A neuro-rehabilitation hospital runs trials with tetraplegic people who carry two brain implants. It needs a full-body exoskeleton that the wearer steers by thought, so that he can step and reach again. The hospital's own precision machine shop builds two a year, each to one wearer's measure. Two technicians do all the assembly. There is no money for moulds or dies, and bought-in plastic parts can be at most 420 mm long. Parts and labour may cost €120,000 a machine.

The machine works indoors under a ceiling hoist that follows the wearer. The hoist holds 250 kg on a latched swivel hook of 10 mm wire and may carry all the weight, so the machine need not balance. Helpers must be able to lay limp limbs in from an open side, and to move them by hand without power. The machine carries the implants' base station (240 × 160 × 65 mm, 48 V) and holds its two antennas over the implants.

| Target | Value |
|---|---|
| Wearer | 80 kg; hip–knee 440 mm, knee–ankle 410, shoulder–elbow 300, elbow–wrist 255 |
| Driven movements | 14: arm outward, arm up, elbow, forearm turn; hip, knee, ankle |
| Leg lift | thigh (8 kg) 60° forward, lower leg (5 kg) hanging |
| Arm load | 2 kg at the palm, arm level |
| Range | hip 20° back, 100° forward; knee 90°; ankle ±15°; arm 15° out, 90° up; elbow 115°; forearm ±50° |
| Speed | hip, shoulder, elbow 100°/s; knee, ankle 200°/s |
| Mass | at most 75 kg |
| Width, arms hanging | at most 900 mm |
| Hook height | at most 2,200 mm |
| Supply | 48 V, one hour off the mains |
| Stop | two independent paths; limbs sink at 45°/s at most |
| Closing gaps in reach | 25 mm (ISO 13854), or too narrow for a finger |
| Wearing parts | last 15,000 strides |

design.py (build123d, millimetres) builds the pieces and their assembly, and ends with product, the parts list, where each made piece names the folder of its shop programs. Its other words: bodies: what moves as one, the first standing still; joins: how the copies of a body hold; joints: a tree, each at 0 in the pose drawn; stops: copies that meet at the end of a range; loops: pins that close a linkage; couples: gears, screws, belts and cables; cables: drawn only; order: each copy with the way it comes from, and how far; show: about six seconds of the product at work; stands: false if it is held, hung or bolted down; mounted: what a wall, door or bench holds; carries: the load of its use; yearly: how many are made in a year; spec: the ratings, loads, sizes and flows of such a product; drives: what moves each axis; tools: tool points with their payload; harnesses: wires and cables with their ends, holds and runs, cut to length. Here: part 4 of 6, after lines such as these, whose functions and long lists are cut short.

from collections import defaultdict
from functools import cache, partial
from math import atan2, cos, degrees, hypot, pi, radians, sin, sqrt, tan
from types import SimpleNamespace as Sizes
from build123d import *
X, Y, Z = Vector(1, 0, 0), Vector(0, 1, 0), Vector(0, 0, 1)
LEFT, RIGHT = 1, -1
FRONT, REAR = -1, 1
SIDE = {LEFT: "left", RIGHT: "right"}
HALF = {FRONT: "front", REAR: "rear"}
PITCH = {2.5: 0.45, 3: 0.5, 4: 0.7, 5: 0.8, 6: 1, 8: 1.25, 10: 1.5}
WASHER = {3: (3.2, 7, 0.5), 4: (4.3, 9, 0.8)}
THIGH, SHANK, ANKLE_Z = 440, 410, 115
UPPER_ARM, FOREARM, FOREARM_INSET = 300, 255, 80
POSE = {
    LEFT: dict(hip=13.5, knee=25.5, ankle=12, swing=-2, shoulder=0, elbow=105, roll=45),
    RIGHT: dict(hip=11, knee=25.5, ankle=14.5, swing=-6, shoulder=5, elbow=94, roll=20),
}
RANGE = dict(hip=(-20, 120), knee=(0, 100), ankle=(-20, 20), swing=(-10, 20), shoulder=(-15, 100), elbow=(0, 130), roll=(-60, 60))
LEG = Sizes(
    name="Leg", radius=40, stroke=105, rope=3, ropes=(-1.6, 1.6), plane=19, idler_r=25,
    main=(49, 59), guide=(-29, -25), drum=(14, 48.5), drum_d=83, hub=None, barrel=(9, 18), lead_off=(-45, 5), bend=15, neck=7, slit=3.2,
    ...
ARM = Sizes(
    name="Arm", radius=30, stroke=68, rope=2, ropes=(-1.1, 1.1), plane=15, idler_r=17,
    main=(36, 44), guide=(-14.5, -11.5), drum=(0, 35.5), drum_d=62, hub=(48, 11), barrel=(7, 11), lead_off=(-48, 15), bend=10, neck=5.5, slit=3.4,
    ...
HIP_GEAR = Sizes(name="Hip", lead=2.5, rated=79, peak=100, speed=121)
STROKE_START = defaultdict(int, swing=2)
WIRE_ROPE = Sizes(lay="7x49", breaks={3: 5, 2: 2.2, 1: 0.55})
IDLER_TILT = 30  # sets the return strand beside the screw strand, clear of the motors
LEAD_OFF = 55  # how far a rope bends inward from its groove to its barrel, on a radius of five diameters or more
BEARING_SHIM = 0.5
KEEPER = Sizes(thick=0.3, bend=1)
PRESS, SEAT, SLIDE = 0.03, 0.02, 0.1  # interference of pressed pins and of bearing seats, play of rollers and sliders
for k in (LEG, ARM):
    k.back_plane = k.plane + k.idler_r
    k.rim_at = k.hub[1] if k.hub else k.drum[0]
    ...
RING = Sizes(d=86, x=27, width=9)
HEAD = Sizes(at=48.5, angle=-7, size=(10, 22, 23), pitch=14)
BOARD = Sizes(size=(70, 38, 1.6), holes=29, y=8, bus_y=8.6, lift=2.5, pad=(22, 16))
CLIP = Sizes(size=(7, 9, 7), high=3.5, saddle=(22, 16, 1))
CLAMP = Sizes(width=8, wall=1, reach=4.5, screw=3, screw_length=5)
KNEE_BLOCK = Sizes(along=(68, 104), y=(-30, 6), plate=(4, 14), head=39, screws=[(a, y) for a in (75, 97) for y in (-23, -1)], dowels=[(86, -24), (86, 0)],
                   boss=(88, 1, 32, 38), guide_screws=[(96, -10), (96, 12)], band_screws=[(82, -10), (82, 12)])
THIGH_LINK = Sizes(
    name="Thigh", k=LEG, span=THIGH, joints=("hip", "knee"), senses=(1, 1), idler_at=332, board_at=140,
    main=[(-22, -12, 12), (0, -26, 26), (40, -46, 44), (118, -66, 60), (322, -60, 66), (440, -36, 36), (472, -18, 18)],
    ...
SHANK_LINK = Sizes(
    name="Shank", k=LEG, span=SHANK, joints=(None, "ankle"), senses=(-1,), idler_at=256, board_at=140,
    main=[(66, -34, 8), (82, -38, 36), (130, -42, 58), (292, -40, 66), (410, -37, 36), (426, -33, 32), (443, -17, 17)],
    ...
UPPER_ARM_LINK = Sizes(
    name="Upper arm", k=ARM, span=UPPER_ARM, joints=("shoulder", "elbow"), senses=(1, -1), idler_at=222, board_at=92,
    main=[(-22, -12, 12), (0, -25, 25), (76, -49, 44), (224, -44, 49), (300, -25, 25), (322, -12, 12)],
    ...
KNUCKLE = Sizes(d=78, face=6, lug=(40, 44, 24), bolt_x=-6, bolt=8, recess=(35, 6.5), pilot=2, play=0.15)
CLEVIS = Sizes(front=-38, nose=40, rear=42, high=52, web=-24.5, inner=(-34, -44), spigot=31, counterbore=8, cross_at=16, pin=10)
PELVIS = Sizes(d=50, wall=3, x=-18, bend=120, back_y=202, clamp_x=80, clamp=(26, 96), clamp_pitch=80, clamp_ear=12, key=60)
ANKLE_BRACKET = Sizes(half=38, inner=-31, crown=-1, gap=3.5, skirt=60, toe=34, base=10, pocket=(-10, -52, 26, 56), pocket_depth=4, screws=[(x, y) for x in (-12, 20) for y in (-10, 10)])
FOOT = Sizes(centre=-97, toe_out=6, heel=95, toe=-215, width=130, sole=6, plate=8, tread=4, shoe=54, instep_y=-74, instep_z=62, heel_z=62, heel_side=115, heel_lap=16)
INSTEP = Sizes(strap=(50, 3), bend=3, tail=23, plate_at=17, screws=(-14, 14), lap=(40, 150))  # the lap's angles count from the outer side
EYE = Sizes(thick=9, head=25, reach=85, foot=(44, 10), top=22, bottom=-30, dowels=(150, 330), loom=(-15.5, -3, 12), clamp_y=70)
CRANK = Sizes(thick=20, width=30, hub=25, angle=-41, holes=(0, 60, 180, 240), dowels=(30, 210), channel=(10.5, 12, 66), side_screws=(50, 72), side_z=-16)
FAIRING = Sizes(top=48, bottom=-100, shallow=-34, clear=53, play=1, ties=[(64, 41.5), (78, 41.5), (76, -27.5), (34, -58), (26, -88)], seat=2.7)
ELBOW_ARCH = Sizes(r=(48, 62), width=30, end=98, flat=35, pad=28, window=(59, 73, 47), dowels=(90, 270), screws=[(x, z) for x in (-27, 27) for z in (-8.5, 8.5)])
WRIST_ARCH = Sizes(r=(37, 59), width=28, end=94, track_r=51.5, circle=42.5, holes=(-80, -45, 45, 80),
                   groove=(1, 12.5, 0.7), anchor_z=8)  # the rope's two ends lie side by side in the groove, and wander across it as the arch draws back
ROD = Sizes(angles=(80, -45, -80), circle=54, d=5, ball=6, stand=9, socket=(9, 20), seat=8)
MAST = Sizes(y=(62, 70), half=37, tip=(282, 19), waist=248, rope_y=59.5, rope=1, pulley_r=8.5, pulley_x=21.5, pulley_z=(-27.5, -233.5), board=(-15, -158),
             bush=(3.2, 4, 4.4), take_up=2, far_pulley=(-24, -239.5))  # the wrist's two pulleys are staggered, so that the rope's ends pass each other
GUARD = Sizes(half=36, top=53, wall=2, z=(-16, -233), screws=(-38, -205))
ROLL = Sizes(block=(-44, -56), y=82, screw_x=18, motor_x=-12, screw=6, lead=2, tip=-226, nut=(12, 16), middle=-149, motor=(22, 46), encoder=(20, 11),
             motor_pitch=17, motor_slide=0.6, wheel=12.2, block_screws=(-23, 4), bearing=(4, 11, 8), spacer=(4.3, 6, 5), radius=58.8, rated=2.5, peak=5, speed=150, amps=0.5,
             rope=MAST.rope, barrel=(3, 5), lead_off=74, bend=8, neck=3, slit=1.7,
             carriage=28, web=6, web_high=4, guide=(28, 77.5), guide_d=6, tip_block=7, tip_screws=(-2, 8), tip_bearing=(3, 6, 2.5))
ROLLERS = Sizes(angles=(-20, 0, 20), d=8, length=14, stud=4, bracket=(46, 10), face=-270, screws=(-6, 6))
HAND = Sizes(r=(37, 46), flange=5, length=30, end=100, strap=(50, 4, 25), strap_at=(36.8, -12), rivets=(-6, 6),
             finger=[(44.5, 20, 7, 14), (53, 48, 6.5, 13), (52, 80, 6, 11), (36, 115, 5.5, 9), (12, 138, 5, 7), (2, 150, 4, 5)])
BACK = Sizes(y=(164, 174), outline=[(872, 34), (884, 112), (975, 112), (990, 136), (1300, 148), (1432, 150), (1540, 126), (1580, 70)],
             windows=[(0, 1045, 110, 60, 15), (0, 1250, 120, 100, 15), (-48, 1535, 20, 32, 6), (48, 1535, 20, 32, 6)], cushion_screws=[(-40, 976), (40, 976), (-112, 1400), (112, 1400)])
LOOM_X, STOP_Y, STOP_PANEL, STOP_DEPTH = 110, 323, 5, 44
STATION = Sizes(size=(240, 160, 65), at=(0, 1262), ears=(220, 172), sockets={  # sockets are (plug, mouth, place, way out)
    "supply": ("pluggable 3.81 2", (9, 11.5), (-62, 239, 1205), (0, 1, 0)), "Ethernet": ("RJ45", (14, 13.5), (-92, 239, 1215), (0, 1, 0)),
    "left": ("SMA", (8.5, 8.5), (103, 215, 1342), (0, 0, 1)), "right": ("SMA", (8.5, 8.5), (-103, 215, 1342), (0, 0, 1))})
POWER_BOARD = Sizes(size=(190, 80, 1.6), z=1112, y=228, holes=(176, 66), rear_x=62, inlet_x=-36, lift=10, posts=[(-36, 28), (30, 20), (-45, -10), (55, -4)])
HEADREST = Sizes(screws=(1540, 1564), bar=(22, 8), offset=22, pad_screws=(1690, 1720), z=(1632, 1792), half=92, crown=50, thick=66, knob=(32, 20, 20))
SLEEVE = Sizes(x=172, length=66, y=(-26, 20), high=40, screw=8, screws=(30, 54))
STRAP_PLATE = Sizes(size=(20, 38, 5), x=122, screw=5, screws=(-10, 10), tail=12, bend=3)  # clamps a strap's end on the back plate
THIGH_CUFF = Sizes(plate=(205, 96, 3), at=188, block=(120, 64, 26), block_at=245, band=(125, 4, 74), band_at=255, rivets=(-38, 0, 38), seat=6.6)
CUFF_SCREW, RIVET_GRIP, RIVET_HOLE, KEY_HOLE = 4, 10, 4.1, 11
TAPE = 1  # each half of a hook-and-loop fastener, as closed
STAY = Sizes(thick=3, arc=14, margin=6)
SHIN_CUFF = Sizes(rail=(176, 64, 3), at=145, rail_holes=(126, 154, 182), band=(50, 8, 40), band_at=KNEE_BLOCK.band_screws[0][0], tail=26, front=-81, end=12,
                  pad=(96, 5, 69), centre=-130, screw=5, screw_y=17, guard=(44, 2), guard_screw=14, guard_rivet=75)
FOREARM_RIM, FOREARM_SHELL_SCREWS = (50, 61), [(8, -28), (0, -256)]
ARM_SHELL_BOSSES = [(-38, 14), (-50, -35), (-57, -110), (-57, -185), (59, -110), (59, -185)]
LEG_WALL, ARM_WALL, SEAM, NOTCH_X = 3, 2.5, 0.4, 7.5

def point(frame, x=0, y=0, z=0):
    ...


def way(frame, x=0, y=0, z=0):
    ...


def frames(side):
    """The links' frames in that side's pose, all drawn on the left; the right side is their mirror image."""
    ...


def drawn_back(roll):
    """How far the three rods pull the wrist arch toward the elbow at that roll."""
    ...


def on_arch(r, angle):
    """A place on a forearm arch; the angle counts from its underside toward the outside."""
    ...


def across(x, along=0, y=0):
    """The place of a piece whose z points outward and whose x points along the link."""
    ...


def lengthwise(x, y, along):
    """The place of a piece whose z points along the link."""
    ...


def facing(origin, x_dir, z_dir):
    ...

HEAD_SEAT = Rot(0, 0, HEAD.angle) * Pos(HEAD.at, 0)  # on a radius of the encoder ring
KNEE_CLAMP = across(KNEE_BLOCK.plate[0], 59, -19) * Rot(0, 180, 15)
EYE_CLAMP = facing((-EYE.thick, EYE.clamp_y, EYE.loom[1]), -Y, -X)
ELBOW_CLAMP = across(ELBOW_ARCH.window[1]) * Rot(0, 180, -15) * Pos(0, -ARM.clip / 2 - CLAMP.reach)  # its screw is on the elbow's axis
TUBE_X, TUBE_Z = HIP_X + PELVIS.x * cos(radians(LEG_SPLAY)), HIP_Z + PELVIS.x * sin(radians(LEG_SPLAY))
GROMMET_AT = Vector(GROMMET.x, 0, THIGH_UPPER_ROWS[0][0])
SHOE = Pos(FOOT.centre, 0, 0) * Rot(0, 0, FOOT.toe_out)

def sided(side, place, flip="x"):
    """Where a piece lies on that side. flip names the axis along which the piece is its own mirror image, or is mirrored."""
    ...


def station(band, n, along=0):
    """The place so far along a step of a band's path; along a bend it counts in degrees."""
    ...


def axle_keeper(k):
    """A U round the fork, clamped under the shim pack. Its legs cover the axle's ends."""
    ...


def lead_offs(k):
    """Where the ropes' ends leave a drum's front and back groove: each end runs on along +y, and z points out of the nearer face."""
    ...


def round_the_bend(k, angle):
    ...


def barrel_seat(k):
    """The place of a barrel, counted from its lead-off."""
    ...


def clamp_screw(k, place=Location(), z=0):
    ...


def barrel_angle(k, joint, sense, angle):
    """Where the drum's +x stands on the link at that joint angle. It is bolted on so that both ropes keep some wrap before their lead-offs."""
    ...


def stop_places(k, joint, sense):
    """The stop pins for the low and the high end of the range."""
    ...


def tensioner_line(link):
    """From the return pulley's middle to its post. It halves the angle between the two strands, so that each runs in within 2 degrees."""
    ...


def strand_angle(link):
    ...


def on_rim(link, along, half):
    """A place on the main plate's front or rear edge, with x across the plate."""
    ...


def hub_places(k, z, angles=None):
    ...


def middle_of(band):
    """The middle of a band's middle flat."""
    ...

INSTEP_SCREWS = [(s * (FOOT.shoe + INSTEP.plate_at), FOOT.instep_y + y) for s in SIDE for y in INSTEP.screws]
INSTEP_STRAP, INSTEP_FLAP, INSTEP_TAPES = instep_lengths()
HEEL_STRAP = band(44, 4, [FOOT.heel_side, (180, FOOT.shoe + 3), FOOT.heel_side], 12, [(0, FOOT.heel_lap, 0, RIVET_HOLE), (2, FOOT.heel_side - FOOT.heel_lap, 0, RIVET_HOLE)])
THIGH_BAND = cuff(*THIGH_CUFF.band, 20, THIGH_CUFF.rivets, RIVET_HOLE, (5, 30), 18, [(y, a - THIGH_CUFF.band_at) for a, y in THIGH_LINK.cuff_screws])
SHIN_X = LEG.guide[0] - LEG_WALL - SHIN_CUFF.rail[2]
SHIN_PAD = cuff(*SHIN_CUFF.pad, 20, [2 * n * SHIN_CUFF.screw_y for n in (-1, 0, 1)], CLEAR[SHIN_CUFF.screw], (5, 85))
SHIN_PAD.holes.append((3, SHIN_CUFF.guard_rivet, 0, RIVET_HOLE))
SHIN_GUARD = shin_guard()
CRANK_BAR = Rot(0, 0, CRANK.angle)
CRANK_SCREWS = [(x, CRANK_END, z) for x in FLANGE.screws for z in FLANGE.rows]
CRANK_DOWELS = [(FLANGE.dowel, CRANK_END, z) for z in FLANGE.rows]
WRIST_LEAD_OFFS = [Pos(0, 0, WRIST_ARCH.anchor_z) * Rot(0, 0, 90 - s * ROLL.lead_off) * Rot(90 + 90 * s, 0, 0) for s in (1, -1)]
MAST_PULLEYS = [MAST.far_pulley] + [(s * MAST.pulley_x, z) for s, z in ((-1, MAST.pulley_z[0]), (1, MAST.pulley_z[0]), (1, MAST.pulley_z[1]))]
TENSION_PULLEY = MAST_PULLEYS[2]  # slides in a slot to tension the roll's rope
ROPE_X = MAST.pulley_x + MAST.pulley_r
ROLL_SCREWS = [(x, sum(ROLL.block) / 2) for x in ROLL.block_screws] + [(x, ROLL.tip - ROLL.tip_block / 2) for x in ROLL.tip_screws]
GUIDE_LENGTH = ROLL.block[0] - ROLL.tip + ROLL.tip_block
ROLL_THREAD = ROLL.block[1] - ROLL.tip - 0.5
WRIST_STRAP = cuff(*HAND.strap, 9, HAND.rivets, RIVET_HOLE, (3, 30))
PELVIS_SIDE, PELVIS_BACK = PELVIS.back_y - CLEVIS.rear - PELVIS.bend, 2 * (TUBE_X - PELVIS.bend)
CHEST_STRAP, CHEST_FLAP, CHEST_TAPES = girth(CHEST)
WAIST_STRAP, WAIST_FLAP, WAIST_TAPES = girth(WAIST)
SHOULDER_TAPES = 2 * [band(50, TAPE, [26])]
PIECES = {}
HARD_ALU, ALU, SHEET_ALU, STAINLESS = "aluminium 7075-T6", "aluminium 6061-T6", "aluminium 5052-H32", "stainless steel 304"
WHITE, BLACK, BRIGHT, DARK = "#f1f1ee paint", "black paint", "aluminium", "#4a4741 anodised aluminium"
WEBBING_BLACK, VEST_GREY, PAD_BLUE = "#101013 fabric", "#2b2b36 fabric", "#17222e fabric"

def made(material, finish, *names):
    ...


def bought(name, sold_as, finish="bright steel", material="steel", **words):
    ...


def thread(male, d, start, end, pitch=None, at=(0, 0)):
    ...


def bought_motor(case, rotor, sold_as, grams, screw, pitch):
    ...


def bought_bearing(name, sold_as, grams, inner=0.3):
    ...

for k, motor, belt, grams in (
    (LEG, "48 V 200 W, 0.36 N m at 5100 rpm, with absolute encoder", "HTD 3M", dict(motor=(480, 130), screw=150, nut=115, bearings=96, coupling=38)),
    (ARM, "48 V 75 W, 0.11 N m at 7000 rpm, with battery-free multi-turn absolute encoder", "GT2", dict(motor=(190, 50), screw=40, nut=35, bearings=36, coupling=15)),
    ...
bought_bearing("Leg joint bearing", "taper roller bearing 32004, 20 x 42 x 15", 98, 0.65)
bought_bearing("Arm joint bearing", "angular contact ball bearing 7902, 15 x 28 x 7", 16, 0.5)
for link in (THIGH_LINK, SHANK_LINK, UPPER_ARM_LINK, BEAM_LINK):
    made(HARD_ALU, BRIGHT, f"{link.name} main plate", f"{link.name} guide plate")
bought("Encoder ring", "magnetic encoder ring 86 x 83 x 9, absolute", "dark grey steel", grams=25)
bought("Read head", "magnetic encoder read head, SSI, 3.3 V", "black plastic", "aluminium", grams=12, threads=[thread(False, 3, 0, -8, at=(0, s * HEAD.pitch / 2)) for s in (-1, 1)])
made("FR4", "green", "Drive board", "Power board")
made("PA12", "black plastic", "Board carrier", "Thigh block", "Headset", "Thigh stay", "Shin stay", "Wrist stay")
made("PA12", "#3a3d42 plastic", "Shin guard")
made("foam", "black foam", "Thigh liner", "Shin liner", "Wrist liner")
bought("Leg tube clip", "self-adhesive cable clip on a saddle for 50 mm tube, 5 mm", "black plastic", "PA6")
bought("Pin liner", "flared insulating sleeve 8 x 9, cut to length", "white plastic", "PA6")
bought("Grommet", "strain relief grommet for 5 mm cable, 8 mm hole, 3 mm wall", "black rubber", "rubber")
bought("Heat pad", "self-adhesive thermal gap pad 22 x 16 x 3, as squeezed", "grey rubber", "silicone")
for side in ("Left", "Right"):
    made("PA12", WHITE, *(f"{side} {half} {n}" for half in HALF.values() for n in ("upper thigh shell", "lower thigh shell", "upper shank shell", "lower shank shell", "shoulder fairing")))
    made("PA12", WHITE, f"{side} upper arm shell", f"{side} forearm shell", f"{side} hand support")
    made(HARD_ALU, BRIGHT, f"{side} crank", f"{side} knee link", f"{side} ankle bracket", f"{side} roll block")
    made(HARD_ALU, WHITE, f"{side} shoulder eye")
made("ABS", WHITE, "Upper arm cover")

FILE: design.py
made("PA12", WHITE, "Beam cover", "Beam cap", "Beam floor", "Rope guard", "Upper pack cover", "Lower pack cover")
made(HARD_ALU, BRIGHT, "Knuckle", "Hip clevis", "Foot plate", "Mast", "Roller bracket", "Tip block", "Cradle", "Lifting bar", "Balance bar")
made(ALU, DARK, "Elbow arch", "Wrist arch", "Thigh rail", "Shin rail", "Pelvis tube", "Pelvis saddle", "Pelvis cap", "Back plate")
made(ALU, BRIGHT, "Shin band")
made(ALU, "#2f4468 anodised aluminium", "Spreader sleeve")
made(SHEET_ALU, BRIGHT, "Shelf")
made(SHEET_ALU, DARK, "Strap plate")
made(STAINLESS, "stainless steel", "Lifting arm", "Forearm rod", "Pulley bush")
made("mild steel S235", BLACK, "Spreader tube")
made("structural steel S355", BLACK, "Spreader gusset", "Spreader lug", "Saddle stalk", "Headrest stalk")
made("phosphor bronze", "bronze", "Guide pulley", "Carriage")
made("rubber", "black rubber", "Sole", "Tread")
made("fabric", WEBBING_BLACK, "Instep strap", "Heel strap", "Thigh band", "Shin pad", "Wrist strap", "Chest strap", "Waist strap", "Shoulder strap", "Suspender")
made("fabric", VEST_GREY, "Chest wing", "Waist wing")
made("fabric", PAD_BLUE, "Shoulder pad")
made(STAINLESS, "stainless steel", "Leg axle keeper", "Arm axle keeper")
made("fabric", WEBBING_BLACK, "Instep flap", "Chest flap", "Waist flap", "Chest placket", "Waist placket")
made(SHEET_ALU, DARK, "Instep plate")
for name, tapes in dict(Thigh=THIGH_BAND.tapes, Shin=SHIN_PAD.tapes, Wrist=WRIST_STRAP.tapes, Instep=INSTEP_TAPES, Chest=CHEST_TAPES, Waist=WAIST_TAPES, Shoulder=SHOULDER_TAPES).items():
    long = sum(radians(step[0]) * step[1] if isinstance(step, tuple) else step for step in tapes[1].path)
    for half in ("loop", "hook"):
        bought(f"{name} {half} tape", f"sew-on hook-and-loop fastener, 15 N/cm2 in shear, pair cut {tapes[1].width} x {long:.0f}", WEBBING_BLACK, "fabric")
PIECES["Cross pin"] = {"bought": f"ISO2338 {CLEVIS.pin}x{PELVIS.d}"}
PIECES["Clamp pin"] = {"bought": f"ISO2338 {CLEVIS.pin}x{PELVIS.key}"}
PIECES["Roll lock nut"] = {"bought": "ISO10511 M4"}
PIECES["Tension nut"], PIECES["Pulley washer"], PIECES["Cuff washer"] = {"bought": "ISO4032 M3"}, {"bought": "ISO7089 M3"}, {"bought": "ISO7089 M4"}
bought("Flat screw M5x12", "ultra-low-head socket screw M5x12", threads=[thread(True, 5, 0, -12)])
bought("Cuff rivet", "countersunk blind rivet 4 x 18, as set", BRIGHT, "aluminium", set=True)
bought("Strap rivet", "double-cap rivet 4 x 7, as set", "nickel", "brass", set=True)

bought_motor("Roll motor", "Roll rotor", "brushless servo motor 22 x 46, 48 V 20 W, 0.02 N m, with battery-free multi-turn absolute encoder", (75, 20), 2.5, ROLL.motor_pitch)
bought_bearing("Roll bearing", "angular contact ball bearing, matched pair 4 x 11 x 8", 4)
bought_bearing("Tip bearing", "ball bearing MR63, 3 x 6 x 2.5", 0.4)
made("hardened shaft steel", "bright steel", "Guide rod")
bought("Roll screw", "ball screw and nut 6 x 2", material="bearing steel", grams=33,
       threads=[thread(True, ROLL.screw, 17, ROLL_THREAD, ROLL.lead), thread(True, 4, -ROLL.bearing[2] - 2, -ROLL.bearing[2] - 11)])
bought("Roll nut", "ball screw and nut 6 x 2", "grey steel", "bearing steel", grams=10, threads=[thread(False, ROLL.screw, 0, ROLL.nut[1], ROLL.lead)])
bought("Roll motor wheel", "timing pulley GT2, 20 teeth, clamp hub, bore 4", BRIGHT, "aluminium")
bought("Roll screw wheel", "timing pulley GT2, 20 teeth, no flanges, clamp hub, bore 6", BRIGHT, "aluminium")
bought("Roll belt", "timing belt GT2, 6 wide, 100 long", "black rubber", "rubber", flexible=True)
bought("Roll sleeve", f"swage sleeve 3 x 5 for {MAST.rope} mm {WIRE_ROPE.lay} wire rope", "copper", "copper")
bought("Roll spacer", "steel spacer 4.3 x 6 x 5")
bought("Track roller", "needle track roller 8 x 14, stud M4", material="bearing steel", threads=[thread(True, ROLLERS.stud, 0, -8)])
bought("Ball stud", "axial ball joint 6, M4", threads=[thread(True, 4, -ROD.stand, -ROD.stand - 6.5)])
bought("Ball socket", "axial ball joint 6, M4", "blackened steel")

bought("Battery", "lithium-ion battery 48 V 8.4 Ah of high-drain cells, 60 A, with protection, thermistor, main switch and charging socket", "#22262b plastic", "ABS", grams=3300)
bought("Computer", "fanless computer 48 V 45 W, with CAN and Ethernet", "#30343a paint", "aluminium", grams=1500)
bought("Base station", "implant base station 48 V 10 W, Ethernet, two antenna ports", "light grey plastic", "ABS", grams=1200)
bought("Antenna", "implant antenna module 13.56 MHz and 403 MHz, with coax lead", "black plastic", "ABS", grams=25)
bought("Stop button", "one-piece emergency stop switch M22, latching mushroom, 2 NC, 3 A, solder tabs", "red plastic", "PA6", grams=55, threads=[thread(True, 22, 0, -14, 1)])
bought("Stop nut", "panel nut M22x1", "black plastic", "PA6", threads=[thread(False, 22, 0, 5, 1)])
bought("Standoff", "hexagon standoff M3 x 10", "brass", "brass", threads=[thread(False, 3, 0, POWER_BOARD.lift)])
bought("Board post", "self-adhesive board rest, 10 high", "white plastic", "PA6")
bought("Cushion cover", "contoured wheelchair back cushion, covered, four M6 inserts", WEBBING_BLACK, "fabric")
bought("Back cushion", PIECES["Cushion cover"]["bought"], "grey foam", "foam", grams=750,
       threads=[{"male": False, "d": 6, "pitch": 1, "from": [x, 0, z], "to": [x, -14, z]} for x, z in BACK.cushion_screws])
bought("Headrest pad", "wheelchair headrest pad, two M6 inserts", WEBBING_BLACK, "foam", grams=380,
       threads=[{"male": False, "d": 6, "pitch": 1, "from": [0, 0, z], "to": [0, -14, z]} for z in HEADREST.pad_screws])
bought("Headrest knob", "star knob DIN 6336, 32 across, stud M6 x 20", "black plastic", "PA6", grams=16, threads=[thread(True, 6, 0, -HEADREST.knob[2])])
bought("Saddle pad", "gait trainer saddle pad, covered", WEBBING_BLACK, "foam", grams=120)
bought("Buckle", "sew-on cam clamp buckle for 38 mm webbing", "black plastic", "acetal (POM)")
bought("Chest buckle", "heavy sew-on cam clamp buckle for 38 mm webbing", "black plastic", "acetal (POM)")
for name in ("Carabiner", "Carabiner gate"):
    bought(name, "screw-gate carabiner EN 362, 92 x 8, 22 kN", "stainless steel", "stainless steel")
bought("Sling", "webbing sling with two sewn eyes, 22 kN", "#1668c4 fabric", "fabric")
bought("Tube plug", "ribbed tube plug 32", "black plastic", "HDPE")
for name, grams in (("Hoist swivel", 598), ("Hoist latch", 2)):
    bought(name, "swivel hook of the ceiling hoist with safety latch, 250 kg", BLACK, grams=grams)
PIECES["Set screw"] = {"bought": f"ISO4026 M{SLEEVE.screw}x{SLEEVE.screw}"}


# ---------------------------------------------------------------- putting it together

PLACES, BODIES = defaultdict(list), defaultdict(list, frame=[])
# Every thread without a locking nut, the belt wheels' and rope plugs' too, goes in with medium thread locker
JOINS, JOINTS, STOPS, COUPLES, LOOPS, DRIVES, ROPES, TOOLS, ORDER = [], [], [], [], [], [], [], [], []
SCREWS = {"Cap screw": "ISO4762", "Button screw": "ISO7380", "Sunk screw": "ISO10642", "Tapping screw": "TAPPING"}


class Fitter:
    """Places copies in one link's frame, on one side, and notes their bodies and their order."""

    def __init__(self, side, frame, body, steps):
        self.side, self.frame, self.body, self.steps = side, frame, body, steps

    def within(self, place=Location(), body=None):
        return Fitter(self.side, self.frame * place, body or self.body, self.steps)

    def aside(self, place=Location(), body=None):
        return Fitter(self.side, self.frame * place, body or self.body, [])

    def point(self, *at):
        x, y, z = (self.frame * Pos(*at)).position
        return [self.side * x, y, z]

    def way(self, along):
        x, y, z = way(self.frame, *along)
        return [self.side * x, y, z]

    def axis(self, along):
        """An axis about which both sides turn alike, as mirror images."""
        return [self.side * v for v in self.way(along)]

    def copy(self, piece, place=Location(), flip="y", body=None):
        PLACES[piece].append(sided(self.side, self.frame * place, flip))
        name = f"{piece}-{len(PLACES[piece])}"
        BODIES[body or self.body].append(name)
        return name

    def step(self, names, come=None, travel=60, **words):
        self.steps.append({"put": list(names), **({"from": self.way(come), "travel": travel} if come else {}), **words})

    def put(self, piece, place=Location(), come=None, travel=60, flip="y", body=None, on=None, by=None, **words):
        name = self.copy(piece, place, flip, body)
        self.step([name], come, travel, **words)
        if on:
            JOINS.append([name, on, by])
        return name

    def handed(self, piece, come=None, travel=60, place=Location()):
        return self.put(f"{SIDE[self.side].title()} {piece}", place, come, travel, "x")

    def mirrored(self, piece, place=Location(), come=None, travel=60):
        """A piece of the actuators that the right limbs have as its mirror image."""
        return self.put(piece if self.side == LEFT else f"Mirrored {piece.lower()}", place, come, travel, "x")

    def dowels(self, k, places, out, seat):
        """Presses dowels half way into a face."""
        for at in places:
            self.put(f"{k.name} dowel", Plane(Vector(at) - out * k.dowel[1] / 2, z_dir=out).location, out, 2 * k.dowel[1], on=seat, by="press")

    def group(self, name, other, come, travel):
        self.steps.append({"group": name, "steps": other.steps})
        self.step([f"@{name}"], come, travel)

    def screws(self, kind, d, length, places, head, sunk=0):
        size = f"{'M' * (d in PITCH)}{d}x{length}"
        piece = f"{kind} {size}"
        if kind in SCREWS:
            PIECES[piece] = {"bought": f"{SCREWS[kind]} {size}"}
        names = [self.copy(piece, Plane(at, z_dir=head).location) for at in places]
        self.step(names, head, length + 2 + sunk)
        return names

    def bearing(self, piece, place, come, inner_body, outer_body, seat, by="press"):
        inner, outer = self.copy(f"{piece} inner", place, body=inner_body), self.copy(f"{piece} outer", place, body=outer_body)
        self.step([inner, outer], come, 40)
        JOINS.append([outer, seat, by])
        return inner

    def clip(self, k, place, on, kind="cable clip"):
        """Sticks a cable clip on, and gives the hold that it makes."""
        c = self.within(place)
        return {"by": c.put(f"{k.name} {kind}", come=Z, travel=15, flip="x", on=on, by="glue"), "at": c.point(0, 0, CLIP.high), "along": c.way(X)}

    def clamp(self, k, place, sunk=20):
        """Screws a loom clamp on, and gives the hold that it makes."""
        c = self.within(place)
        hold = {"by": c.put(f"{k.name} loom clamp", come=X, travel=30, flip="x"), "at": c.point(0, 0, k.clip / 2 + CLAMP.wall), "along": c.way(X)}
        c.screws("Button screw", CLAMP.screw, CLAMP.screw_length, [clamp_screw(k, z=2 * CLAMP.wall)], Z, sunk)
        return hold

    def joint(self, name, kind, moves, at, axis, on=None, **words):
        JOINTS.append({"name": name, "type": kind, "on": on or self.body, "moves": moves, "at": self.point(*at), "axis": axis, **words})
        return name


def travel_of(side, joint):
    return [end - POSE[side][joint] for end in RANGE[joint]]


def fit_drive_board(f, place, plate):
    """place: the middle of the carrier's underside, with +x toward the bus sockets."""
    b = f.within(place)
    b.put("Board carrier", come=Z)
    b.put("Heat pad", come=Z, on=plate, by="glue")
    board = b.put("Drive board", Pos(0, 0, BOARD.lift), Z)
    b.screws("Button screw", 3, 10, [(0, y, BOARD.lift + BOARD.size[2]) for y in (-BOARD.holes / 2, BOARD.holes / 2)], Z)
    return board

def fit_screw_unit(a, k, gear, name, out):
    """Builds motor, belt, nut and screw aside. out: how far the screw stands from the near end of its travel.
    Screw, spacer and plug are threaded on the ropes before the barrels are swaged and proof-loaded; all that follows passes over a barrel."""
    n, nut_body, screw_body, rotor_body = k.name, f"{name} nut", f"{name} screw", f"{name} rotor"
    u = a.aside(lengthwise(k.plane, -k.radius, 0))
    at = lambda along: Pos(0, 0, along)
    housing = u.put(f"{n} nut housing", at(k.housing_at))
    u.dowels(k, [(k.main[0] - k.plane, y, k.housing_at + k.mount_z[1]) for y in (-k.dowel_y, k.dowel_y)], X, housing)
    u.put(f"{n} bearing shim", at(k.housing_at + k.wall - BEARING_SHIM), Z, 30)
    inner = u.bearing(f"{n} nut bearing", at(k.housing_at + k.wall), Z, nut_body, a.body, housing)
    bench = u.aside(body=screw_body)
    nut, screw = bench.copy(f"{gear.name} ball nut", at(k.nut_at), body=nut_body), bench.copy(f"{gear.name} ball screw", at(k.coupling_at + out))
    bench.step([nut, screw])
    for piece, depth in (("sleeve", k.screw_length / 2), ("spacer", k.plug), ("plug", 0)):
        bench.put(f"{n} rope {piece}", at(k.coupling_at + out - k.screw_length + depth), -Z, k.screw_length)
    u.group(f"{name} rope set", bench, -Z, k.screw_length + 20)
    JOINS.append([inner, nut, "press"])
    u.put(f"{n} motor plate", at(k.lid_at + k.lid / 2), Z, k.screw_length, "z")
    u.screws("Button screw", k.lid_screw, 4 * k.lid_screw - 4, [(x * k.lid_pitch / 2, y * k.lid_pitch / 2, k.lid_at + k.lid) for x in (-1, 1) for y in (-1, 1)], Z)
    belt_line = at(k.lid_at) * Rot(0, 0, k.belt_angle)
    m = u.within(belt_line * Pos(k.centres, 0, 0))
    motor, rotor = m.copy(f"{n} motor"), m.copy(f"{n} rotor", body=rotor_body)
    m.step([motor, rotor], -Z, 30)
    m.screws("Button screw", k.motor_screw, 4 * k.motor_screw - 4, [(0, s * k.motor_pitch / 2, k.lid) for s in (-1, 1)], Z)
    small = m.put(f"{n} motor wheel", come=Z, body=rotor_body, on=rotor, by="clamp")
    large = u.put(f"{n} nut wheel", at(k.lid_at), Z, k.screw_length, body=nut_body)
    belt = u.put(f"{n} belt", belt_line * at(k.belt_at), in_place="wound")  # looped over the motor's flanged wheel, then slid onto the plain one
    coupling = u.put(f"{n} coupling", at(k.coupling_at + out), Z, body=screw_body, on=screw, by="clamp")
    y = u.within(at(k.yoke_at + out), screw_body)
    y.put(f"{n} yoke", come=Z, on=coupling, by="clamp")
    for x, outward in ((k.guide[1] + 1, -X), (k.main[0] - 1, X)):
        y.put(f"{n} roller", facing((x - k.plane, 0, 0), Z, outward), outward, 15)
    a.steps.append({"group": f"{name} actuator", "steps": u.steps})
    u.joint(nut_body, "hinge", nut_body, (0, 0, k.lid_at - k.nut_bearing[2] / 2), u.way(Z))
    m.joint(rotor_body, "hinge", rotor_body, (0, 0, -5), u.way(Z))
    COUPLES.append({"follows": nut_body, "drive": screw_body, "ratio": -360 / gear.lead, "between": [nut, screw], "unit": True})
    COUPLES.append({"follows": rotor_body, "drive": nut_body, "between": [small, large], "belt": belt})
    return motor, rotor


def idler_frame(link):
    return across(link.k.idler_x) * tensioner_line(link) * Rot(IDLER_TILT, 0, 0)


def fit_return_pulley(a, link, name):
    """The pulley is laid in the bight of its actuator's ropes, and the fork goes over both."""
    k, n = link.k, link.k.name
    t = a.aside(idler_frame(link))
    pulley = t.put(f"{n} return pulley", body=f"{name} pulley")
    t.put(f"{n} needle bearing", Pos(0, 0, -k.idler_w / 2), Z, 20, body=f"{name} pulley", on=pulley, by="press")
    t.put(f"{n} fork", come=X)
    t.put(f"{n} axle", Pos(0, 0, -k.fork[1] / 2), Z, 25)
    t.put(f"{n} axle keeper", facing((k.fork_reach + KEEPER.thick, 0, 0), Z, -X) * middle_of(axle_keeper(k)).inverse(), X)
    t.put(f"{n} tie stud", facing((k.fork_reach - k.fork_end + k.tie_length, 0, 0), Y, X), X, 12)
    on_post = across(k.idler_x) * tensioner_line(link) * Pos(k.post_reach, 0, 0)
    p = t.within(idler_frame(link).inverse() * on_post)
    p.dowels(k, [(k.post.dowel, 0, k.main[0] - k.idler_x)], Z, p.mirrored(f"{n} anchor post", come=X, travel=20))
    t.put(f"{n} shim pack", facing((k.fork_reach + KEEPER.thick, 0, 0), Y, X), -Z, 25, "x")
    p.put(f"{n} tie nut", facing((k.post.thick, 0, 0), Y, X), X, 15)
    a.group(f"{name} tensioner", t, -X, 60)
    a.within(on_post).screws("Button screw", k.post.screw, k.post.screw_length, [(*k.post.screw_at, k.main[1] - k.idler_x)], Z)
    t.joint(f"{name} pulley", "hinge", f"{name} pulley", (0, 0, 0), t.axis(Z))


def fit_drum(a, k, name, plate, neighbour, anchor):
    n, wide = k.name, k.bearing[2]
    pin = a.put(f"{n} joint pin", across(k.main[1]), X, on=plate, by="press")
    a.put(f"{n} shim", across(k.drum[1]), -X)
    d = a.aside(across(0) * Rot(0, 0, anchor), neighbour)
    drum = d.mirrored(f"{n} drum")
    d.bearing(f"{n} joint bearing", Pos(0, 0, k.bearing_at[0]), -Z, a.body, neighbour, drum)
    d.put(f"{n} bearing spacer", Pos(0, 0, k.seats[0]), Z, 40, body=a.body)
    d.bearing(f"{n} joint bearing", Pos(0, 0, k.bearing_at[1] + wide) * Rot(180, 0, 0), Z, a.body, neighbour, drum)
    for start in lead_offs(k):  # the rope set's swaged ends are laid in from the faces; the compound only keeps a slack barrel in
        d.within(start).put(f"{n} rope barrel", barrel_seat(k), Z, 30, on=drum, by="glue")
    if k is LEG:
        d.put("Encoder ring", Pos(0, 0, RING.x), Z, 30, on=drum, by="glue")
    a.group(f"{name} drum", d, -X, 60)
    a.put(f"{n} lock nut", facing((k.bearing_at[0], 0, 0), Z, -X), -X, 15)
    return pin, drum


def wire_rope(d):
    return {"d": d, "finish": "stainless steel", "bought": f"high-flex stainless wire rope {WIRE_ROPE.lay}, {d} mm, prestretched, breaking load {WIRE_ROPE.breaks[d]} kN"}


def rope_end(f, k, offset=0, outward=False):
    """A rope's points from its lead-off, which is f's frame, into its barrel, or the other way."""
    places = [round_the_bend(k, 0), round_the_bend(k, LEAD_OFF), round_the_bend(k, LEAD_OFF) * Pos(0, k.neck + k.barrel[1])]
    sense = -1 if outward else 1
    return [[f.body, on.point(0, 0, offset), on.way(Y * sense)] for on in map(f.within, places[::sense])]


def lay_ropes(a, link, name, neighbour, anchor, out):
    """From the barrel round the drum, through the screw, round the return pulley, and back to the other barrel. Two ropes run side by side."""
    k = link.k
    front, back = (a.within(across(0) * Rot(0, 0, anchor) * start, neighbour) for start in lead_offs(k))
    for offset in k.ropes:
        def wrap(x, start, end):
            count = max(round((end - start) / 30), 1)
            places = (a.within(across(x + offset) * Rot(0, 0, start + (end - start) * i / count)) for i in range(count + 1))
            return [[a.body, on.point(k.radius, 0, 0), on.way(Y)] for on in places]
        turns = [a.within(idler_frame(link) * Rot(0, 0, angle)) for angle in range(-88, 89, 44)]
        ROPES.append({**wire_rope(k.rope), "through": [
            *rope_end(front, k, -offset, True), *wrap(k.plane, anchor + k.lead_off[0], 270)[1:],
            [f"{name} screw", a.point(k.plane + offset, -k.radius, k.screw_length / 2 - k.coupling_at - out), a.way(-Z)],
            [f"{name} screw", a.point(k.plane + offset, -k.radius, -k.yoke_at - out), a.way(-Z)],
            *([a.body, t.point(k.idler_r, 0, offset), t.way(Y)] for t in turns),
            *wrap(k.back_plane, 90 - strand_angle(link), anchor + k.lead_off[1])[:-1], *rope_end(back, k, offset)]})


def fit_link(f, link, axes):
    """A link's plates with its actuators. axes: for each of them the side and the neighbouring body."""
    k = link.k
    plate = f.put(f"{link.name} main plate", across(sum(k.main) / 2), flip="z")
    ends = [(joint, f.within(end)) for joint, end in zip(link.joints, (Location(), Pos(0, 0, -link.span) * Rot(180, 0, 0))) if joint]
    units = []
    for (joint, a), (side, _), sense in zip(ends, axes, link.senses):
        unit = Sizes(a=a, name=f"{SIDE[side]} {joint}", gear=HIP_GEAR if joint == "hip" else k, per_degree=sense * radians(k.radius))
        unit.reach = sorted(unit.per_degree * end for end in travel_of(side, joint))
        unit.out = STROKE_START[joint] - unit.reach[0]
        unit.motor, unit.rotor = fit_screw_unit(a, k, unit.gear, unit.name, unit.out)
        fit_return_pulley(a, link, unit.name)
        units.append(unit)
    for (joint, a), (side, neighbour), sense, unit in zip(ends, axes, link.senses, units):
        name, gear, per_degree, reach = unit.name, unit.gear, unit.per_degree, unit.reach
        anchor = barrel_angle(k, joint, sense, POSE[side][joint])
        a.step([f"@{name} actuator"], -X, 80)
        a.screws("Button screw", k.mount, k.mount_length, [(k.main[1], s * k.mount_y - k.radius, -k.housing_at - z) for s in (-1, 1) for z in k.mount_z], X)
        unit.pin, unit.drum = fit_drum(a, k, name, plate, neighbour, anchor)
        for end, at in zip(travel_of(side, joint), stop_places(k, joint, sense)):
            pin = a.put(f"{k.name} stop pin", across(k.main[1] - k.stop_pin[1], *at), X, 25, on=plate, by="press")
            STOPS.append({"joint": name, "at": end, "between": [unit.drum, pin]})
        if k is LEG:
            unit.head = a.put("Read head", across(k.main[0]) * HEAD_SEAT, -X)
            a.screws("Button screw", 3, 16, [point(across(k.main[1]) * HEAD_SEAT, 0, s * HEAD.pitch / 2) for s in (-1, 1)], X)
        unit.board = fit_drive_board(a, across(k.main[1], link.board_at, BOARD.y), plate)
        a.joint(f"{name} screw", "slide", f"{name} screw", (k.plane, -k.radius, -k.lid_at), a.way(-Z), range=reach)
        COUPLES.insert(0, {"follows": f"{name} screw", "drive": name, "ratio": per_degree, "cable": True})
        DRIVES.append({"joint": name, "by": [unit.motor, unit.rotor], "rated": gear.rated, "peak": gear.peak, "speed": gear.speed, "brake": False})
        lay_ropes(a, link, name, neighbour, anchor, unit.out)
    g = f.aside() if link.clamps else f
    g.put(f"{link.name} guide plate", across(sum(k.guide) / 2), -X, flip="z")
    clamps = [g.clamp(k, across(k.guide[1], a, y) * Rot(0, 0, turn)) for a, y, turn in link.clamps]
    if clamps:
        f.group(f"{f.body} guide", g, -X, 60)
    for unit in units:
        unit.a.screws("Flat screw" if k is LEG else "Button screw", k.mount, 2 * k.mount + 2, [(k.guide[0], s * k.mount_y - k.radius, -k.housing_at - k.mount_z[0]) for s in (-1, 1)], -X)
    clips = [f.clip(k, across(k.main[1], *at), plate) for at in link.clips]
    rim_clips = [f.clip(k, on_rim(link, *at), plate) for at in link.rim_clips]
    return Sizes(f=f, link=link, plate=plate, units=units, clips=clips, rim_clips=rim_clips, clamps=clamps)


def hub_screws(f, kind, length, k, x):
    f.screws(kind, k.hub_screw, length, [point(across(0), *at) for at in hub_places(k, x)], -X, 30)


def fit_knuckle(f):
    knuckle = f.put("Knuckle", across(0), -X)
    hub_screws(f, "Sunk screw", 20, LEG, KNUCKLE.face)
    return knuckle


def clevis_bolt(f):
    f.screws("Cap screw", KNUCKLE.bolt, 65, [(KNUCKLE.bolt_x, CLEVIS.front + CLEVIS.counterbore, 0)], -Y)


def fit_tapes(f, name, under, over):
    """A hook-and-loop fastener: each half is sewn to its own length only, and they part by hand. The under length's face is z = 0."""
    halves = [f.copy(f"{name} {half} tape", Pos(0, 0, -n * TAPE)) for n, half in ((1, "loop"), (2, "hook"))]
    f.step(halves, in_place="tied")
    JOINS.extend([half, cloth, "sew"] for half, cloth in zip(halves, (under, over)))


def fit_foot(f):
    top = FOOT.sole + FOOT.plate
    plate = f.put("Foot plate", Pos(0, 0, top - FOOT.plate / 2), flip="z")
    f.put("Sole", Pos(0, 0, FOOT.sole / 2), -Z, flip="z", on=plate, by="glue")
    f.handed("ankle bracket", Z, place=Pos(0, 0, ANKLE_Z))
    f.screws("Cap screw", 6, 16, [(*at, top + ANKLE_BRACKET.base) for at in ANKLE_BRACKET.screws], Z)
    s = f.within(Pos(0, 0, top) * SHOE)
    s.put("Tread", come=Z, flip="x", on=plate, by="glue")
    end, thick = FOOT.shoe + INSTEP.plate_at + STRAP_PLATE.tail, INSTEP.strap[1]
    lengths = {n: s.put(piece, facing((n * end, FOOT.instep_y, 0), X * -n, Z), in_place="tied") for n, piece in ((-1, "Instep strap"), (1, "Instep flap"))}
    fit_tapes(s.within(Pos(0, FOOT.instep_y, thick + INSTEP.bend + FOOT.instep_z) * Rot(0, -90 - INSTEP.lap[0] - 5, 0) * Pos(0, 0, -FOOT.shoe - thick)), "Instep", *lengths.values())
    for n in lengths:
        s.put("Instep plate", Pos(n * (FOOT.shoe + INSTEP.plate_at), FOOT.instep_y, thick), X * n, 25)
    s.screws("Button screw", STRAP_PLATE.screw, 16, [(*at, thick + STRAP_PLATE.size[2]) for at in INSTEP_SCREWS], Z)
    outside = FOOT.shoe + thick + HEEL_STRAP.thick
    s.put("Heel strap", facing((outside, FOOT.instep_y - FOOT.heel_lap, FOOT.heel_z - top), Y, -X), on=lengths[-1], by="sew", in_place="tied")
    for n, length in lengths.items():
        s.put("Strap rivet", facing((n * outside, FOOT.instep_y, FOOT.heel_z - top), Y, X * n), X * n, 12, on=length, by="stake")


def fit_cuff(f, piece, wrap, seat, screws=()):
    """seat: where the cuff's middle lies on its mount, with z toward the wearer. Its stay is riveted, unless it has screws."""
    cloth, limb = f.put(piece, seat * middle_of(wrap).inverse(), in_place="tied"), piece.split()[0]
    fit_tapes(f.within(seat * middle_of(wrap).inverse()), limb, cloth, cloth)
    inside = f.within(seat * Pos(0, 0, wrap.thick))
    stay = inside.put(f"{limb} stay", middle_of(wrap.stay).inverse(), Z, 20)
    if screws:
        inside.screws("Sunk screw", SHIN_CUFF.screw, 14, [(0, y, STAY.thick) for y in screws], Z)
    else:
        for y in wrap.fixings:
            inside.put("Cuff rivet", Pos(0, y, 0), Z, 20, on=cloth, by="stake")
    inside.put(f"{limb} liner", Pos(0, 0, STAY.thick) * middle_of(wrap.liner).inverse(), Z, 12, on=stay, by="glue")
    return cloth


def fit_leg(side):
    fr, name = frames(side), SIDE[side]
    thigh_body, shank_body, foot_body = (f"{name} {n}" for n in ("thigh", "shank", "foot"))
    pelvis = Fitter(side, fr.pelvis, "frame", ORDER)
    t, s, foot = Fitter(side, fr.thigh, thigh_body, []), Fitter(side, fr.shank, shank_body, []), Fitter(side, fr.foot, foot_body, [])
    t.joint(f"{name} hip", "hinge", thigh_body, (RING.x, 0, 0), t.axis(-X), "frame", range=travel_of(side, "hip"))
    s.joint(f"{name} knee", "hinge", shank_body, (RING.x, 0, 0), s.axis(X), thigh_body, range=travel_of(side, "knee"))
    s.joint(f"{name} ankle", "hinge", foot_body, (RING.x, 0, -SHANK), s.axis(-X), range=travel_of(side, "ankle"))

    clevis = pelvis.put("Hip clevis", come=-Y, flip="z", on="Pelvis tube-1", by="glue")
    pelvis.put("Cross pin", Pos(PELVIS.x, CLEVIS.rear + CLEVIS.cross_at, -PELVIS.d / 2), Z, on=clevis, by="press")
    thigh = fit_link(t, THIGH_LINK, [(side, "frame"), (side, shank_body)])
    fit_knuckle(Fitter(side, fr.pelvis, "frame", t.steps))
    knee = Fitter(side, fr.shank, shank_body, t.steps)
    knee_link = knee.put(f"{name.title()} knee link", across(0), -X, flip="x")
    hub_screws(knee, "Sunk screw", 20, LEG, KNEE_BLOCK.plate[0])
    knee_clamp = knee.clamp(LEG, KNEE_CLAMP)
    pelvis.group(thigh_body, t, X, 80)
    clevis_bolt(pelvis)

    shank = fit_link(s, SHANK_LINK, [(side, foot_body)])
    fit_knuckle(Fitter(side, fr.ankle, foot_body, s.steps))
    shank_clip = s.clip(LEG, facing((LEG.main[0], -24, -136), Z, -X), shank.plate)
    pelvis.group(shank_body, s, -Z, 150)
    hung = Fitter(side, fr.shank, shank_body, ORDER)
    hung.dowels(LEG, [(LEG.main[0], y, -a) for a, y in KNEE_BLOCK.dowels], X, knee_link)
    hung.screws("Button screw", 6, 20, [(LEG.main[1], y, -a) for a, y in KNEE_BLOCK.screws], X)
    hung.screws("Flat screw", 5, 12, [(LEG.guide[0], y, -a) for a, y in KNEE_BLOCK.guide_screws], -X)
    fit_foot(foot)
    pelvis.group(foot_body, foot, -X, 40)
    clevis_bolt(Fitter(side, fr.ankle, foot_body, ORDER))
    back = Fitter(side, Location(), "frame", ORDER)
    pack_clip = back.clip(LEG, facing((LOOM_X, BACK.y[1], 1005), Z, Y), "Back plate-1")
    on_bend = Pos(PELVIS_BACK / 2, CLEVIS.rear + PELVIS_SIDE, TUBE_Z + PELVIS.d / 2 + CLIP.saddle[2]) * Rot(0, 0, -45) * Pos(0, PELVIS.bend)
    tube_clip = back.clip(LEG, on_bend, "Pelvis tube-1", "tube clip")
    return Sizes(pelvis=pelvis, thigh=thigh, shank=shank, pack_clip=pack_clip, tube_clip=tube_clip, knee_clamp=knee_clamp, shank_clip=shank_clip)


def dress_leg(side, leg):
    fr, name, inner = frames(side), SIDE[side], LEG.guide[0] - LEG_WALL
    t, s = Fitter(side, fr.thigh, f"{name} thigh", ORDER), Fitter(side, fr.shank, f"{name} shank", ORDER)
    for f, link in ((t, THIGH_LINK), (s, SHANK_LINK)):
        for part in ("upper", "lower"):
            for half in HALF:
                f.handed(f"{HALF[half]} {part} {link.name.lower()} shell", Y * half, 110)
                if (f, part, half) == (t, "upper", FRONT):
                    leg.grommet = t.put("Grommet", Pos(GROMMET_AT), Y, 30)
        f.screws("Sunk screw", 4, 8, [(inner, y, -a) for a, y in link.shell_screws], -X)
    c, face = THIGH_CUFF, inner - THIGH_CUFF.plate[2]
    t.put("Thigh rail", across(face, c.at), -X, 20)
    t.step([t.copy("Cuff washer", across(face - WASHER[CUFF_SCREW][2], *at)) for at in THIGH_LINK.rail_screws], -X, 10)
    t.screws("Button screw", CUFF_SCREW, 10, [(face - WASHER[CUFF_SCREW][2], y, -a) for a, y in THIGH_LINK.rail_screws], -X)
    bench = t.aside()
    bench.put("Thigh block", across(face - c.block[2], c.block_at))
    fit_cuff(bench, "Thigh band", THIGH_BAND, facing((face - c.block[2], 0, -c.band_at), -Y, -X))
    t.group(f"{name} thigh cuff", bench, -X, 30)
    t.step([t.copy("Cuff washer", across(face - c.seat, *at)) for at in THIGH_LINK.cuff_screws], -X, 40)
    t.screws("Cap screw", CUFF_SCREW, 16, [(face - c.seat, y, -a) for a, y in THIGH_LINK.cuff_screws], -X, 40)
    c = SHIN_CUFF
    s.put("Shin rail", across(inner - c.rail[2] / 2, c.at), -X, 20, "z")
    s.screws("Button screw", CUFF_SCREW, 10, [(SHIN_X, y, -a) for a, y in SHANK_LINK.rail_screws], -X)
    s.put("Shin band", facing((SHIN_X, c.tail, -c.band_at), -Y, -X), -X, 20)
    s.screws("Sunk screw", 6, 30, [(SHIN_X - c.band[1], y, -a) for a, y in KNEE_BLOCK.band_screws], -X)
    seat = facing((c.centre, c.front, -c.band_at - c.screw_y), -X, Y)
    pad = fit_cuff(s, "Shin pad", SHIN_PAD, seat, (0, 2 * c.screw_y))
    outside = s.within(seat * Pos(-c.guard_screw, 0, -c.band[1] - c.guard[1]))
    screw, stud = (station(SHIN_GUARD, *hole[:2]) for hole in SHIN_GUARD.holes)
    outside.put("Shin guard", screw.inverse(), -Z, 30)
    outside.screws("Button screw", c.screw, 10, [(0, 0, 0)], -Z)
    outside.within(screw.inverse() * stud * Rot(180, 0, 0)).put("Strap rivet", come=Z, travel=12, on=pad, by="stake")


def fit_roll_drive(f, name, mast, shift):
    r, screw_body, rotor_body, slider = ROLL, f"{name} screw", f"{name} rotor", f"{name} carriage"
    u = f.aside()
    holder = u.handed("roll block", place=Pos(0, 0, r.block[0]))
    s, m = u.within(lengthwise(r.screw_x, r.y, -r.block[1])), u.within(lengthwise(r.motor_x, r.y, -r.block[0]))
    thick = r.block[0] - r.block[1]
    motor, rotor = m.copy("Roll motor"), m.copy("Roll rotor", body=rotor_body)
    m.step([motor, rotor], -Z, 30)
    m.screws("Cap screw", 2.5, 12, [(0, y * r.motor_pitch / 2, thick - 4) for y in (-1, 1)], Z)
    small = m.put("Roll motor wheel", Pos(0, 0, thick), Z, body=rotor_body, on=rotor, by="clamp")
    s.bearing("Roll bearing", Pos(0, 0, -r.bearing[2]), Z, screw_body, f.body, holder, "glue")
    screw, nut = s.copy("Roll screw", body=screw_body), s.copy("Roll nut", Pos(0, 0, r.block[1] - r.middle - shift - r.nut[1] / 2), body=slider)
    large = s.put("Roll screw wheel", come=Z, body=screw_body, on=screw, by="clamp")
    s.step([screw, nut], Z, 40)
    for piece, depth in (("Roll spacer", r.bearing[2]), ("Roll lock nut", r.bearing[2] + r.spacer[2])):
        s.put(piece, facing((0, 0, -depth), X, -Z), -Z, 20, body=screw_body)
    belt = m.put("Roll belt", Pos(0, 0, thick + 2.5), in_place="wound")
    carriage = u.put("Carriage", Pos(r.screw_x, r.y, r.middle + shift), -Z, 160, "z", slider, nut, "glue")
    guide = u.put("Guide rod", lengthwise(*r.guide, -r.block[0]), -Z, GUIDE_LENGTH, on=holder, by="glue")
    tip = u.put("Tip block", Pos(0, 0, r.tip - r.tip_block / 2), -Z, 20, "z", on=guide, by="glue")
    s.bearing("Tip bearing", Pos(0, 0, r.block[1] - r.tip), Z, screw_body, f.body, tip, "glue")
    f.group(f"{name} actuator", u, Y, 50)
    f.screws("Button screw", 4, 16, [(x, MAST.y[0], z) for x, z in ROLL_SCREWS], -Y)
    for out in (Z, -Z):  # swaged on the rope at the bench, they bear on the two faces of the carriage's web
        f.put("Roll sleeve", facing(Vector(ROPE_X, MAST.rope_y, r.middle + shift) + out * (r.web / 2 + r.barrel[1]), X, -out), -Y, 12, body=slider, on=carriage, by="glue")
    s.joint(screw_body, "hinge", screw_body, (0, 0, -4), s.way(Z))
    m.joint(rotor_body, "hinge", rotor_body, (0, 0, -5), s.way(Z))
    f.joint(slider, "slide", slider, (r.screw_x, r.y, r.middle + shift), f.way(Z), range=[radians(r.radius) * end for end in travel_of(f.side, "roll")])
    COUPLES.append({"follows": screw_body, "drive": slider, "ratio": 360 / r.lead, "between": [screw, nut], "unit": True})
    COUPLES.append({"follows": rotor_body, "drive": screw_body, "between": [small, large], "belt": belt})
    DRIVES.append({"joint": f"{name}.turn", "by": [motor, rotor], "rated": r.rated, "peak": r.peak, "speed": r.speed, "brake": False})
    board = fit_drive_board(f, facing((MAST.board[0], MAST.y[1], MAST.board[1]), -Z, Y), mast)
    return Sizes(f=f, name=name, motor=motor, board=board, clip=f.clip(ARM, facing((-32, MAST.y[1], 0), Z, Y), mast))


def fit_forearm(f):
    side, name = f.side, f"{SIDE[f.side]} roll"
    roll, wrist_body = POSE[side]["roll"], f"{SIDE[side]} wrist"
    shift, on_fore = radians(ROLL.radius) * roll, frames(side).fore.inverse() * frames(side).wrist
    w = f.within(on_fore, wrist_body)
    w.joint(name, "turn-slide", wrist_body, (0, 0, 0), f.axis(-Z), f.body,
            range={"turn": travel_of(side, "roll"), "slide": sorted(-side * (end - drawn_back(roll)) for end in (-SLIDE, drawn_back(RANGE["roll"][1]) + SLIDE))})
    mast = f.put("Mast", Pos(0, sum(MAST.y) / 2, 0), Y, 30)
    f.screws("Button screw", 5, 16, [(x, MAST.y[1], z) for x, z in ELBOW_ARCH.screws], Y)
    drive = fit_roll_drive(f, name, mast, shift)
    for x, z in MAST_PULLEYS:
        seat = MAST.y[0] - WASHER[3][2]
        for piece, y in (("Pulley washer", MAST.y[0]), ("Pulley bush", seat), ("Guide pulley", MAST.rope_y)):
            f.put(piece, facing((x, y, z), X, -Y), -Y, 15)
        f.screws("Button screw", 3, 16 if (x, z) == TENSION_PULLEY else 12, [(x, seat - MAST.bush[2], z)], -Y)
    for piece, y in (("Pulley washer", MAST.y[1]), ("Tension nut", MAST.y[1] + WASHER[3][2])):
        f.put(piece, facing((TENSION_PULLEY[0], y, TENSION_PULLEY[1]), X, Y), Y, 40)
    f.put("Rope guard", come=-Y, travel=30, flip="x")
    f.screws("Sunk screw", 3, 16, [(0, GUARD.top, z) for z in GUARD.screws], -Y)
    for n, angle in enumerate(ROD.angles, 1):
        near = Vector(*on_arch(ROD.circle, angle), -ELBOW_ARCH.width / 2 - ROD.stand)
        on_wrist = (*on_arch(WRIST_ARCH.circle, angle), WRIST_ARCH.width / 2 + ROD.stand)
        far, body = (on_fore * Pos(on_wrist)).position, f"{SIDE[side]} rod {n}"
        along = (far - near).normalized()
        sockets = [f.copy("Ball socket", Plane(at, z_dir=out).location, body=body) for at, out in ((near, along), (far, -along))]
        f.step([f.copy("Ball stud", facing(near, X, -Z)), sockets[0]], -Z, 12)
        light_tube = f.put("Forearm rod", Plane(near + along * ROD.seat, z_dir=along).location, along, 14, body=body)
        f.step([w.copy("Ball stud", Pos(on_wrist)), sockets[1]], along, 14)
        JOINS.extend([light_tube, socket, "glue"] for socket in sockets)
        f.joint(body, "ball", body, near, f.way(along), range=[-35, 35])
        LOOPS.append({"between": [body, wrist_body], "type": "ball", "at": f.point(*far), "axis": f.way(along)})
    arch = w.put("Wrist arch", come=-Z, flip="x")
    for start in WRIST_LEAD_OFFS:
        w.put("Roll sleeve", start * barrel_seat(ROLL), Z, 8, on=arch, by="glue")
    b = f.aside(Pos(0, 0, ROLLERS.face))
    b.put("Roller bracket", flip="x")
    for angle in ROLLERS.angles:
        b.put("Track roller", Pos(*on_arch(WRIST_ARCH.track_r, angle), 0), Z, 15)
    f.group(f"{name} rollers", b, -Z, 30)
    f.screws("Button screw", 4, 16, [(x, MAST.y[1], ROLLERS.face - ROLLERS.bracket[1] / 2) for x in ROLLERS.screws], Y)
    h = w.within(Pos(0, 0, -WRIST_ARCH.width / 2))
    support = h.handed("hand support", -Z)
    h.screws("Cap screw", 4, 12, [(*on_arch(WRIST_ARCH.circle, a), -HAND.flange) for a in WRIST_ARCH.holes[:3]], -Z)
    fit_cuff(h, "Wrist strap", WRIST_STRAP, facing((0, *HAND.strap_at), -X, -Y))
    TOOLS.append({"on": support, "at": h.point(0, 0, -76), "payload_kg": 2})  # the wearer's limp arm, taken at the palm
    COUPLES.insert(0, {"follows": f"{name} carriage", "drive": f"{name}.turn", "ratio": radians(ROLL.radius), "cable": True})

    def wrap(lead_off, pulley):
        """From a lead-off round the arch to its underside, where the rope lies in line with that pulley."""
        angle, drift = lead_off + roll, pulley[1] - MAST.pulley_r - on_fore.position.Z - WRIST_ARCH.anchor_z
        count = max(round(abs(angle) / 20), 1)
        places = (w.within(Pos(0, 0, drift * i / count) * Rot(0, 0, angle * i / count - lead_off)) for i in range(1, count + 1))
        return [[f.body, on.point(0, ROLL.radius, WRIST_ARCH.anchor_z), on.way(-X)] for on in places]

    rim = []
    for n, (x, z) in enumerate(MAST_PULLEYS):
        for quarter in (n, n + 1):
            on = f.within(Pos(x, MAST.rope_y, z) * Rot(0, 90 * quarter, 0))
            rim.append([f.body, on.point(0, 0, -MAST.pulley_r), on.way(-X)])
    rim.insert(6, [f"{name} carriage", f.point(ROPE_X, MAST.rope_y, ROLL.middle + shift), f.way(-Z)])
    first, last = map(w.within, WRIST_LEAD_OFFS)
    ROPES.append({**wire_rope(MAST.rope), "through": [
        *rope_end(first, ROLL, outward=True), *wrap(ROLL.lead_off, MAST_PULLEYS[0]), *rim, *wrap(-ROLL.lead_off, MAST_PULLEYS[-1])[::-1], *rope_end(last, ROLL)]})
    return drive


def fit_fairing(crank, half):
    crank.handed(f"{HALF[half]} shoulder fairing", Vector(way(CRANK_BAR, y=half)), 32)
    crank.within(CRANK_BAR).screws("Button screw", 3, 8, [(a, half * (CRANK.width / 2 + ARM_WALL), CRANK.side_z) for a in CRANK.side_screws], Y * half)

def fit_arm(side):
    fr, name = frames(side), SIDE[side]
    link_body, upper_body, fore_body = (f"{name} {n}" for n in ("shoulder link", "upper arm", "forearm"))
    crank, eye = Fitter(side, fr.crank, link_body, ORDER), Fitter(side, fr.eye, link_body, ORDER)
    u, elbow, fore = Fitter(side, fr.upper, upper_body, []), Fitter(side, fr.elbow, fore_body, ORDER), Fitter(side, fr.fore, fore_body, ORDER)
    crank.joint(f"{name} swing", "hinge", link_body, (0, 0, 20), crank.axis(Z), "frame", range=travel_of(side, "swing"))
    u.joint(f"{name} shoulder", "hinge", upper_body, (20, 0, 0), u.axis(-X), link_body, range=travel_of(side, "shoulder"))
    u.joint(f"{name} elbow", "hinge", fore_body, (20, 0, -UPPER_ARM), u.axis(-X), range=travel_of(side, "elbow"))

    swing = SHOULDER_BEAM.units[side == LEFT]
    swing.a.put("Pin liner", across(ARM.main[1]), X, on=swing.pin, by="glue")
    crank.dowels(ARM, hub_places(ARM, 0, CRANK.dowels), -Z, swing.drum)
    c = crank.aside()
    bar = c.handed("crank")
    c.dowels(ARM, CRANK_DOWELS, -Y, bar)
    crank_clip = c.clip(ARM, CRANK_BAR * Pos(36, 0, -CRANK.channel[1]), bar)
    fit_fairing(c, FRONT)
    crank.group(link_body, c, -Z, 80)
    crank.screws("Cap screw", ARM.hub_screw, 30, hub_places(ARM, -CRANK.thick, CRANK.holes), -Z, 60)
    eye.handed("shoulder eye", -Y)
    crank.screws("Button screw", 6, 20, [(x, y - EYE.foot[1], z) for x, y, z in CRANK_SCREWS], -Y)
    eye_clamp = eye.clamp(ARM, EYE_CLAMP)
    upper = fit_link(u, UPPER_ARM_LINK, [(side, link_body), (side, fore_body)])
    for place, body, unit, angles in zip((fr.eye, fr.elbow), (link_body, fore_body), upper.units, (EYE.dowels, ELBOW_ARCH.dowels)):
        Fitter(side, place * across(0), body, u.steps).dowels(ARM, hub_places(ARM, 0, angles), -Z, unit.drum)
    eye.group(upper_body, u, X, 80)
    hub_screws(eye, "Sunk screw", 20, ARM, -EYE.thick)
    arch = fore.put("Elbow arch", come=-X, travel=30, flip="z")
    elbow_clamp = fore.clamp(ARM, ELBOW_CLAMP, 50)
    hub_screws(elbow, "Cap screw", 16, ARM, ELBOW_ARCH.window[1] - FOREARM_INSET)
    arch_clip = fore.clip(ARM, Pos(*on_arch(62, 45), -ELBOW_ARCH.width / 2) * Rot(0, 0, -65) * Rot(180, 0, 0), arch)
    pack_clip = Fitter(side, Location(), "frame", ORDER).clip(ARM, facing((STATION.size[0] / 2 - 8, BACK.y[1] + STATION.size[2], 1270), Z, Y), "Base station-1")
    return Sizes(crank=crank, eye=eye, pack_clip=pack_clip, crank_clip=crank_clip, eye_clamp=eye_clamp, elbow_clamp=elbow_clamp, arch_clip=arch_clip, upper=upper, roll=fit_forearm(fore))


def dress_arm(side, arm):
    u, fore, inner = Fitter(side, frames(side).upper, arm.upper.f.body, ORDER), arm.roll.f, ARM.guide[0] - ARM_WALL
    u.put("Upper arm cover", Pos(inner + ARM_WALL / 2, 0, 0), flip="x", path=[[v * 3 for v in u.way(-X)], [v * 60 for v in u.way(Z)]])
    u.screws("Button screw", 3, 6, [(inner, y, -a) for a, y in UPPER_ARM_LINK.shell_screws], -X)
    u.handed("upper arm shell", X, 90)
    for y, z in ARM_SHELL_BOSSES:
        u.screws("Tapping screw", 2.9, 9.5, [(inner, y, z)], -X, 10)
    fit_fairing(arm.crank, REAR)
    arm.crank.within(CRANK_BAR).screws("Tapping screw", 2.9, 9.5, [(a, -FAIRING.seat, z) for a, z in FAIRING.ties], -Y, 15)
    fore.handed("forearm shell", Y)
    fore.screws("Button screw", 4, 10, [(x, MAST.y[1] + 3, z) for x, z in FOREARM_SHELL_SCREWS], Y, 25)
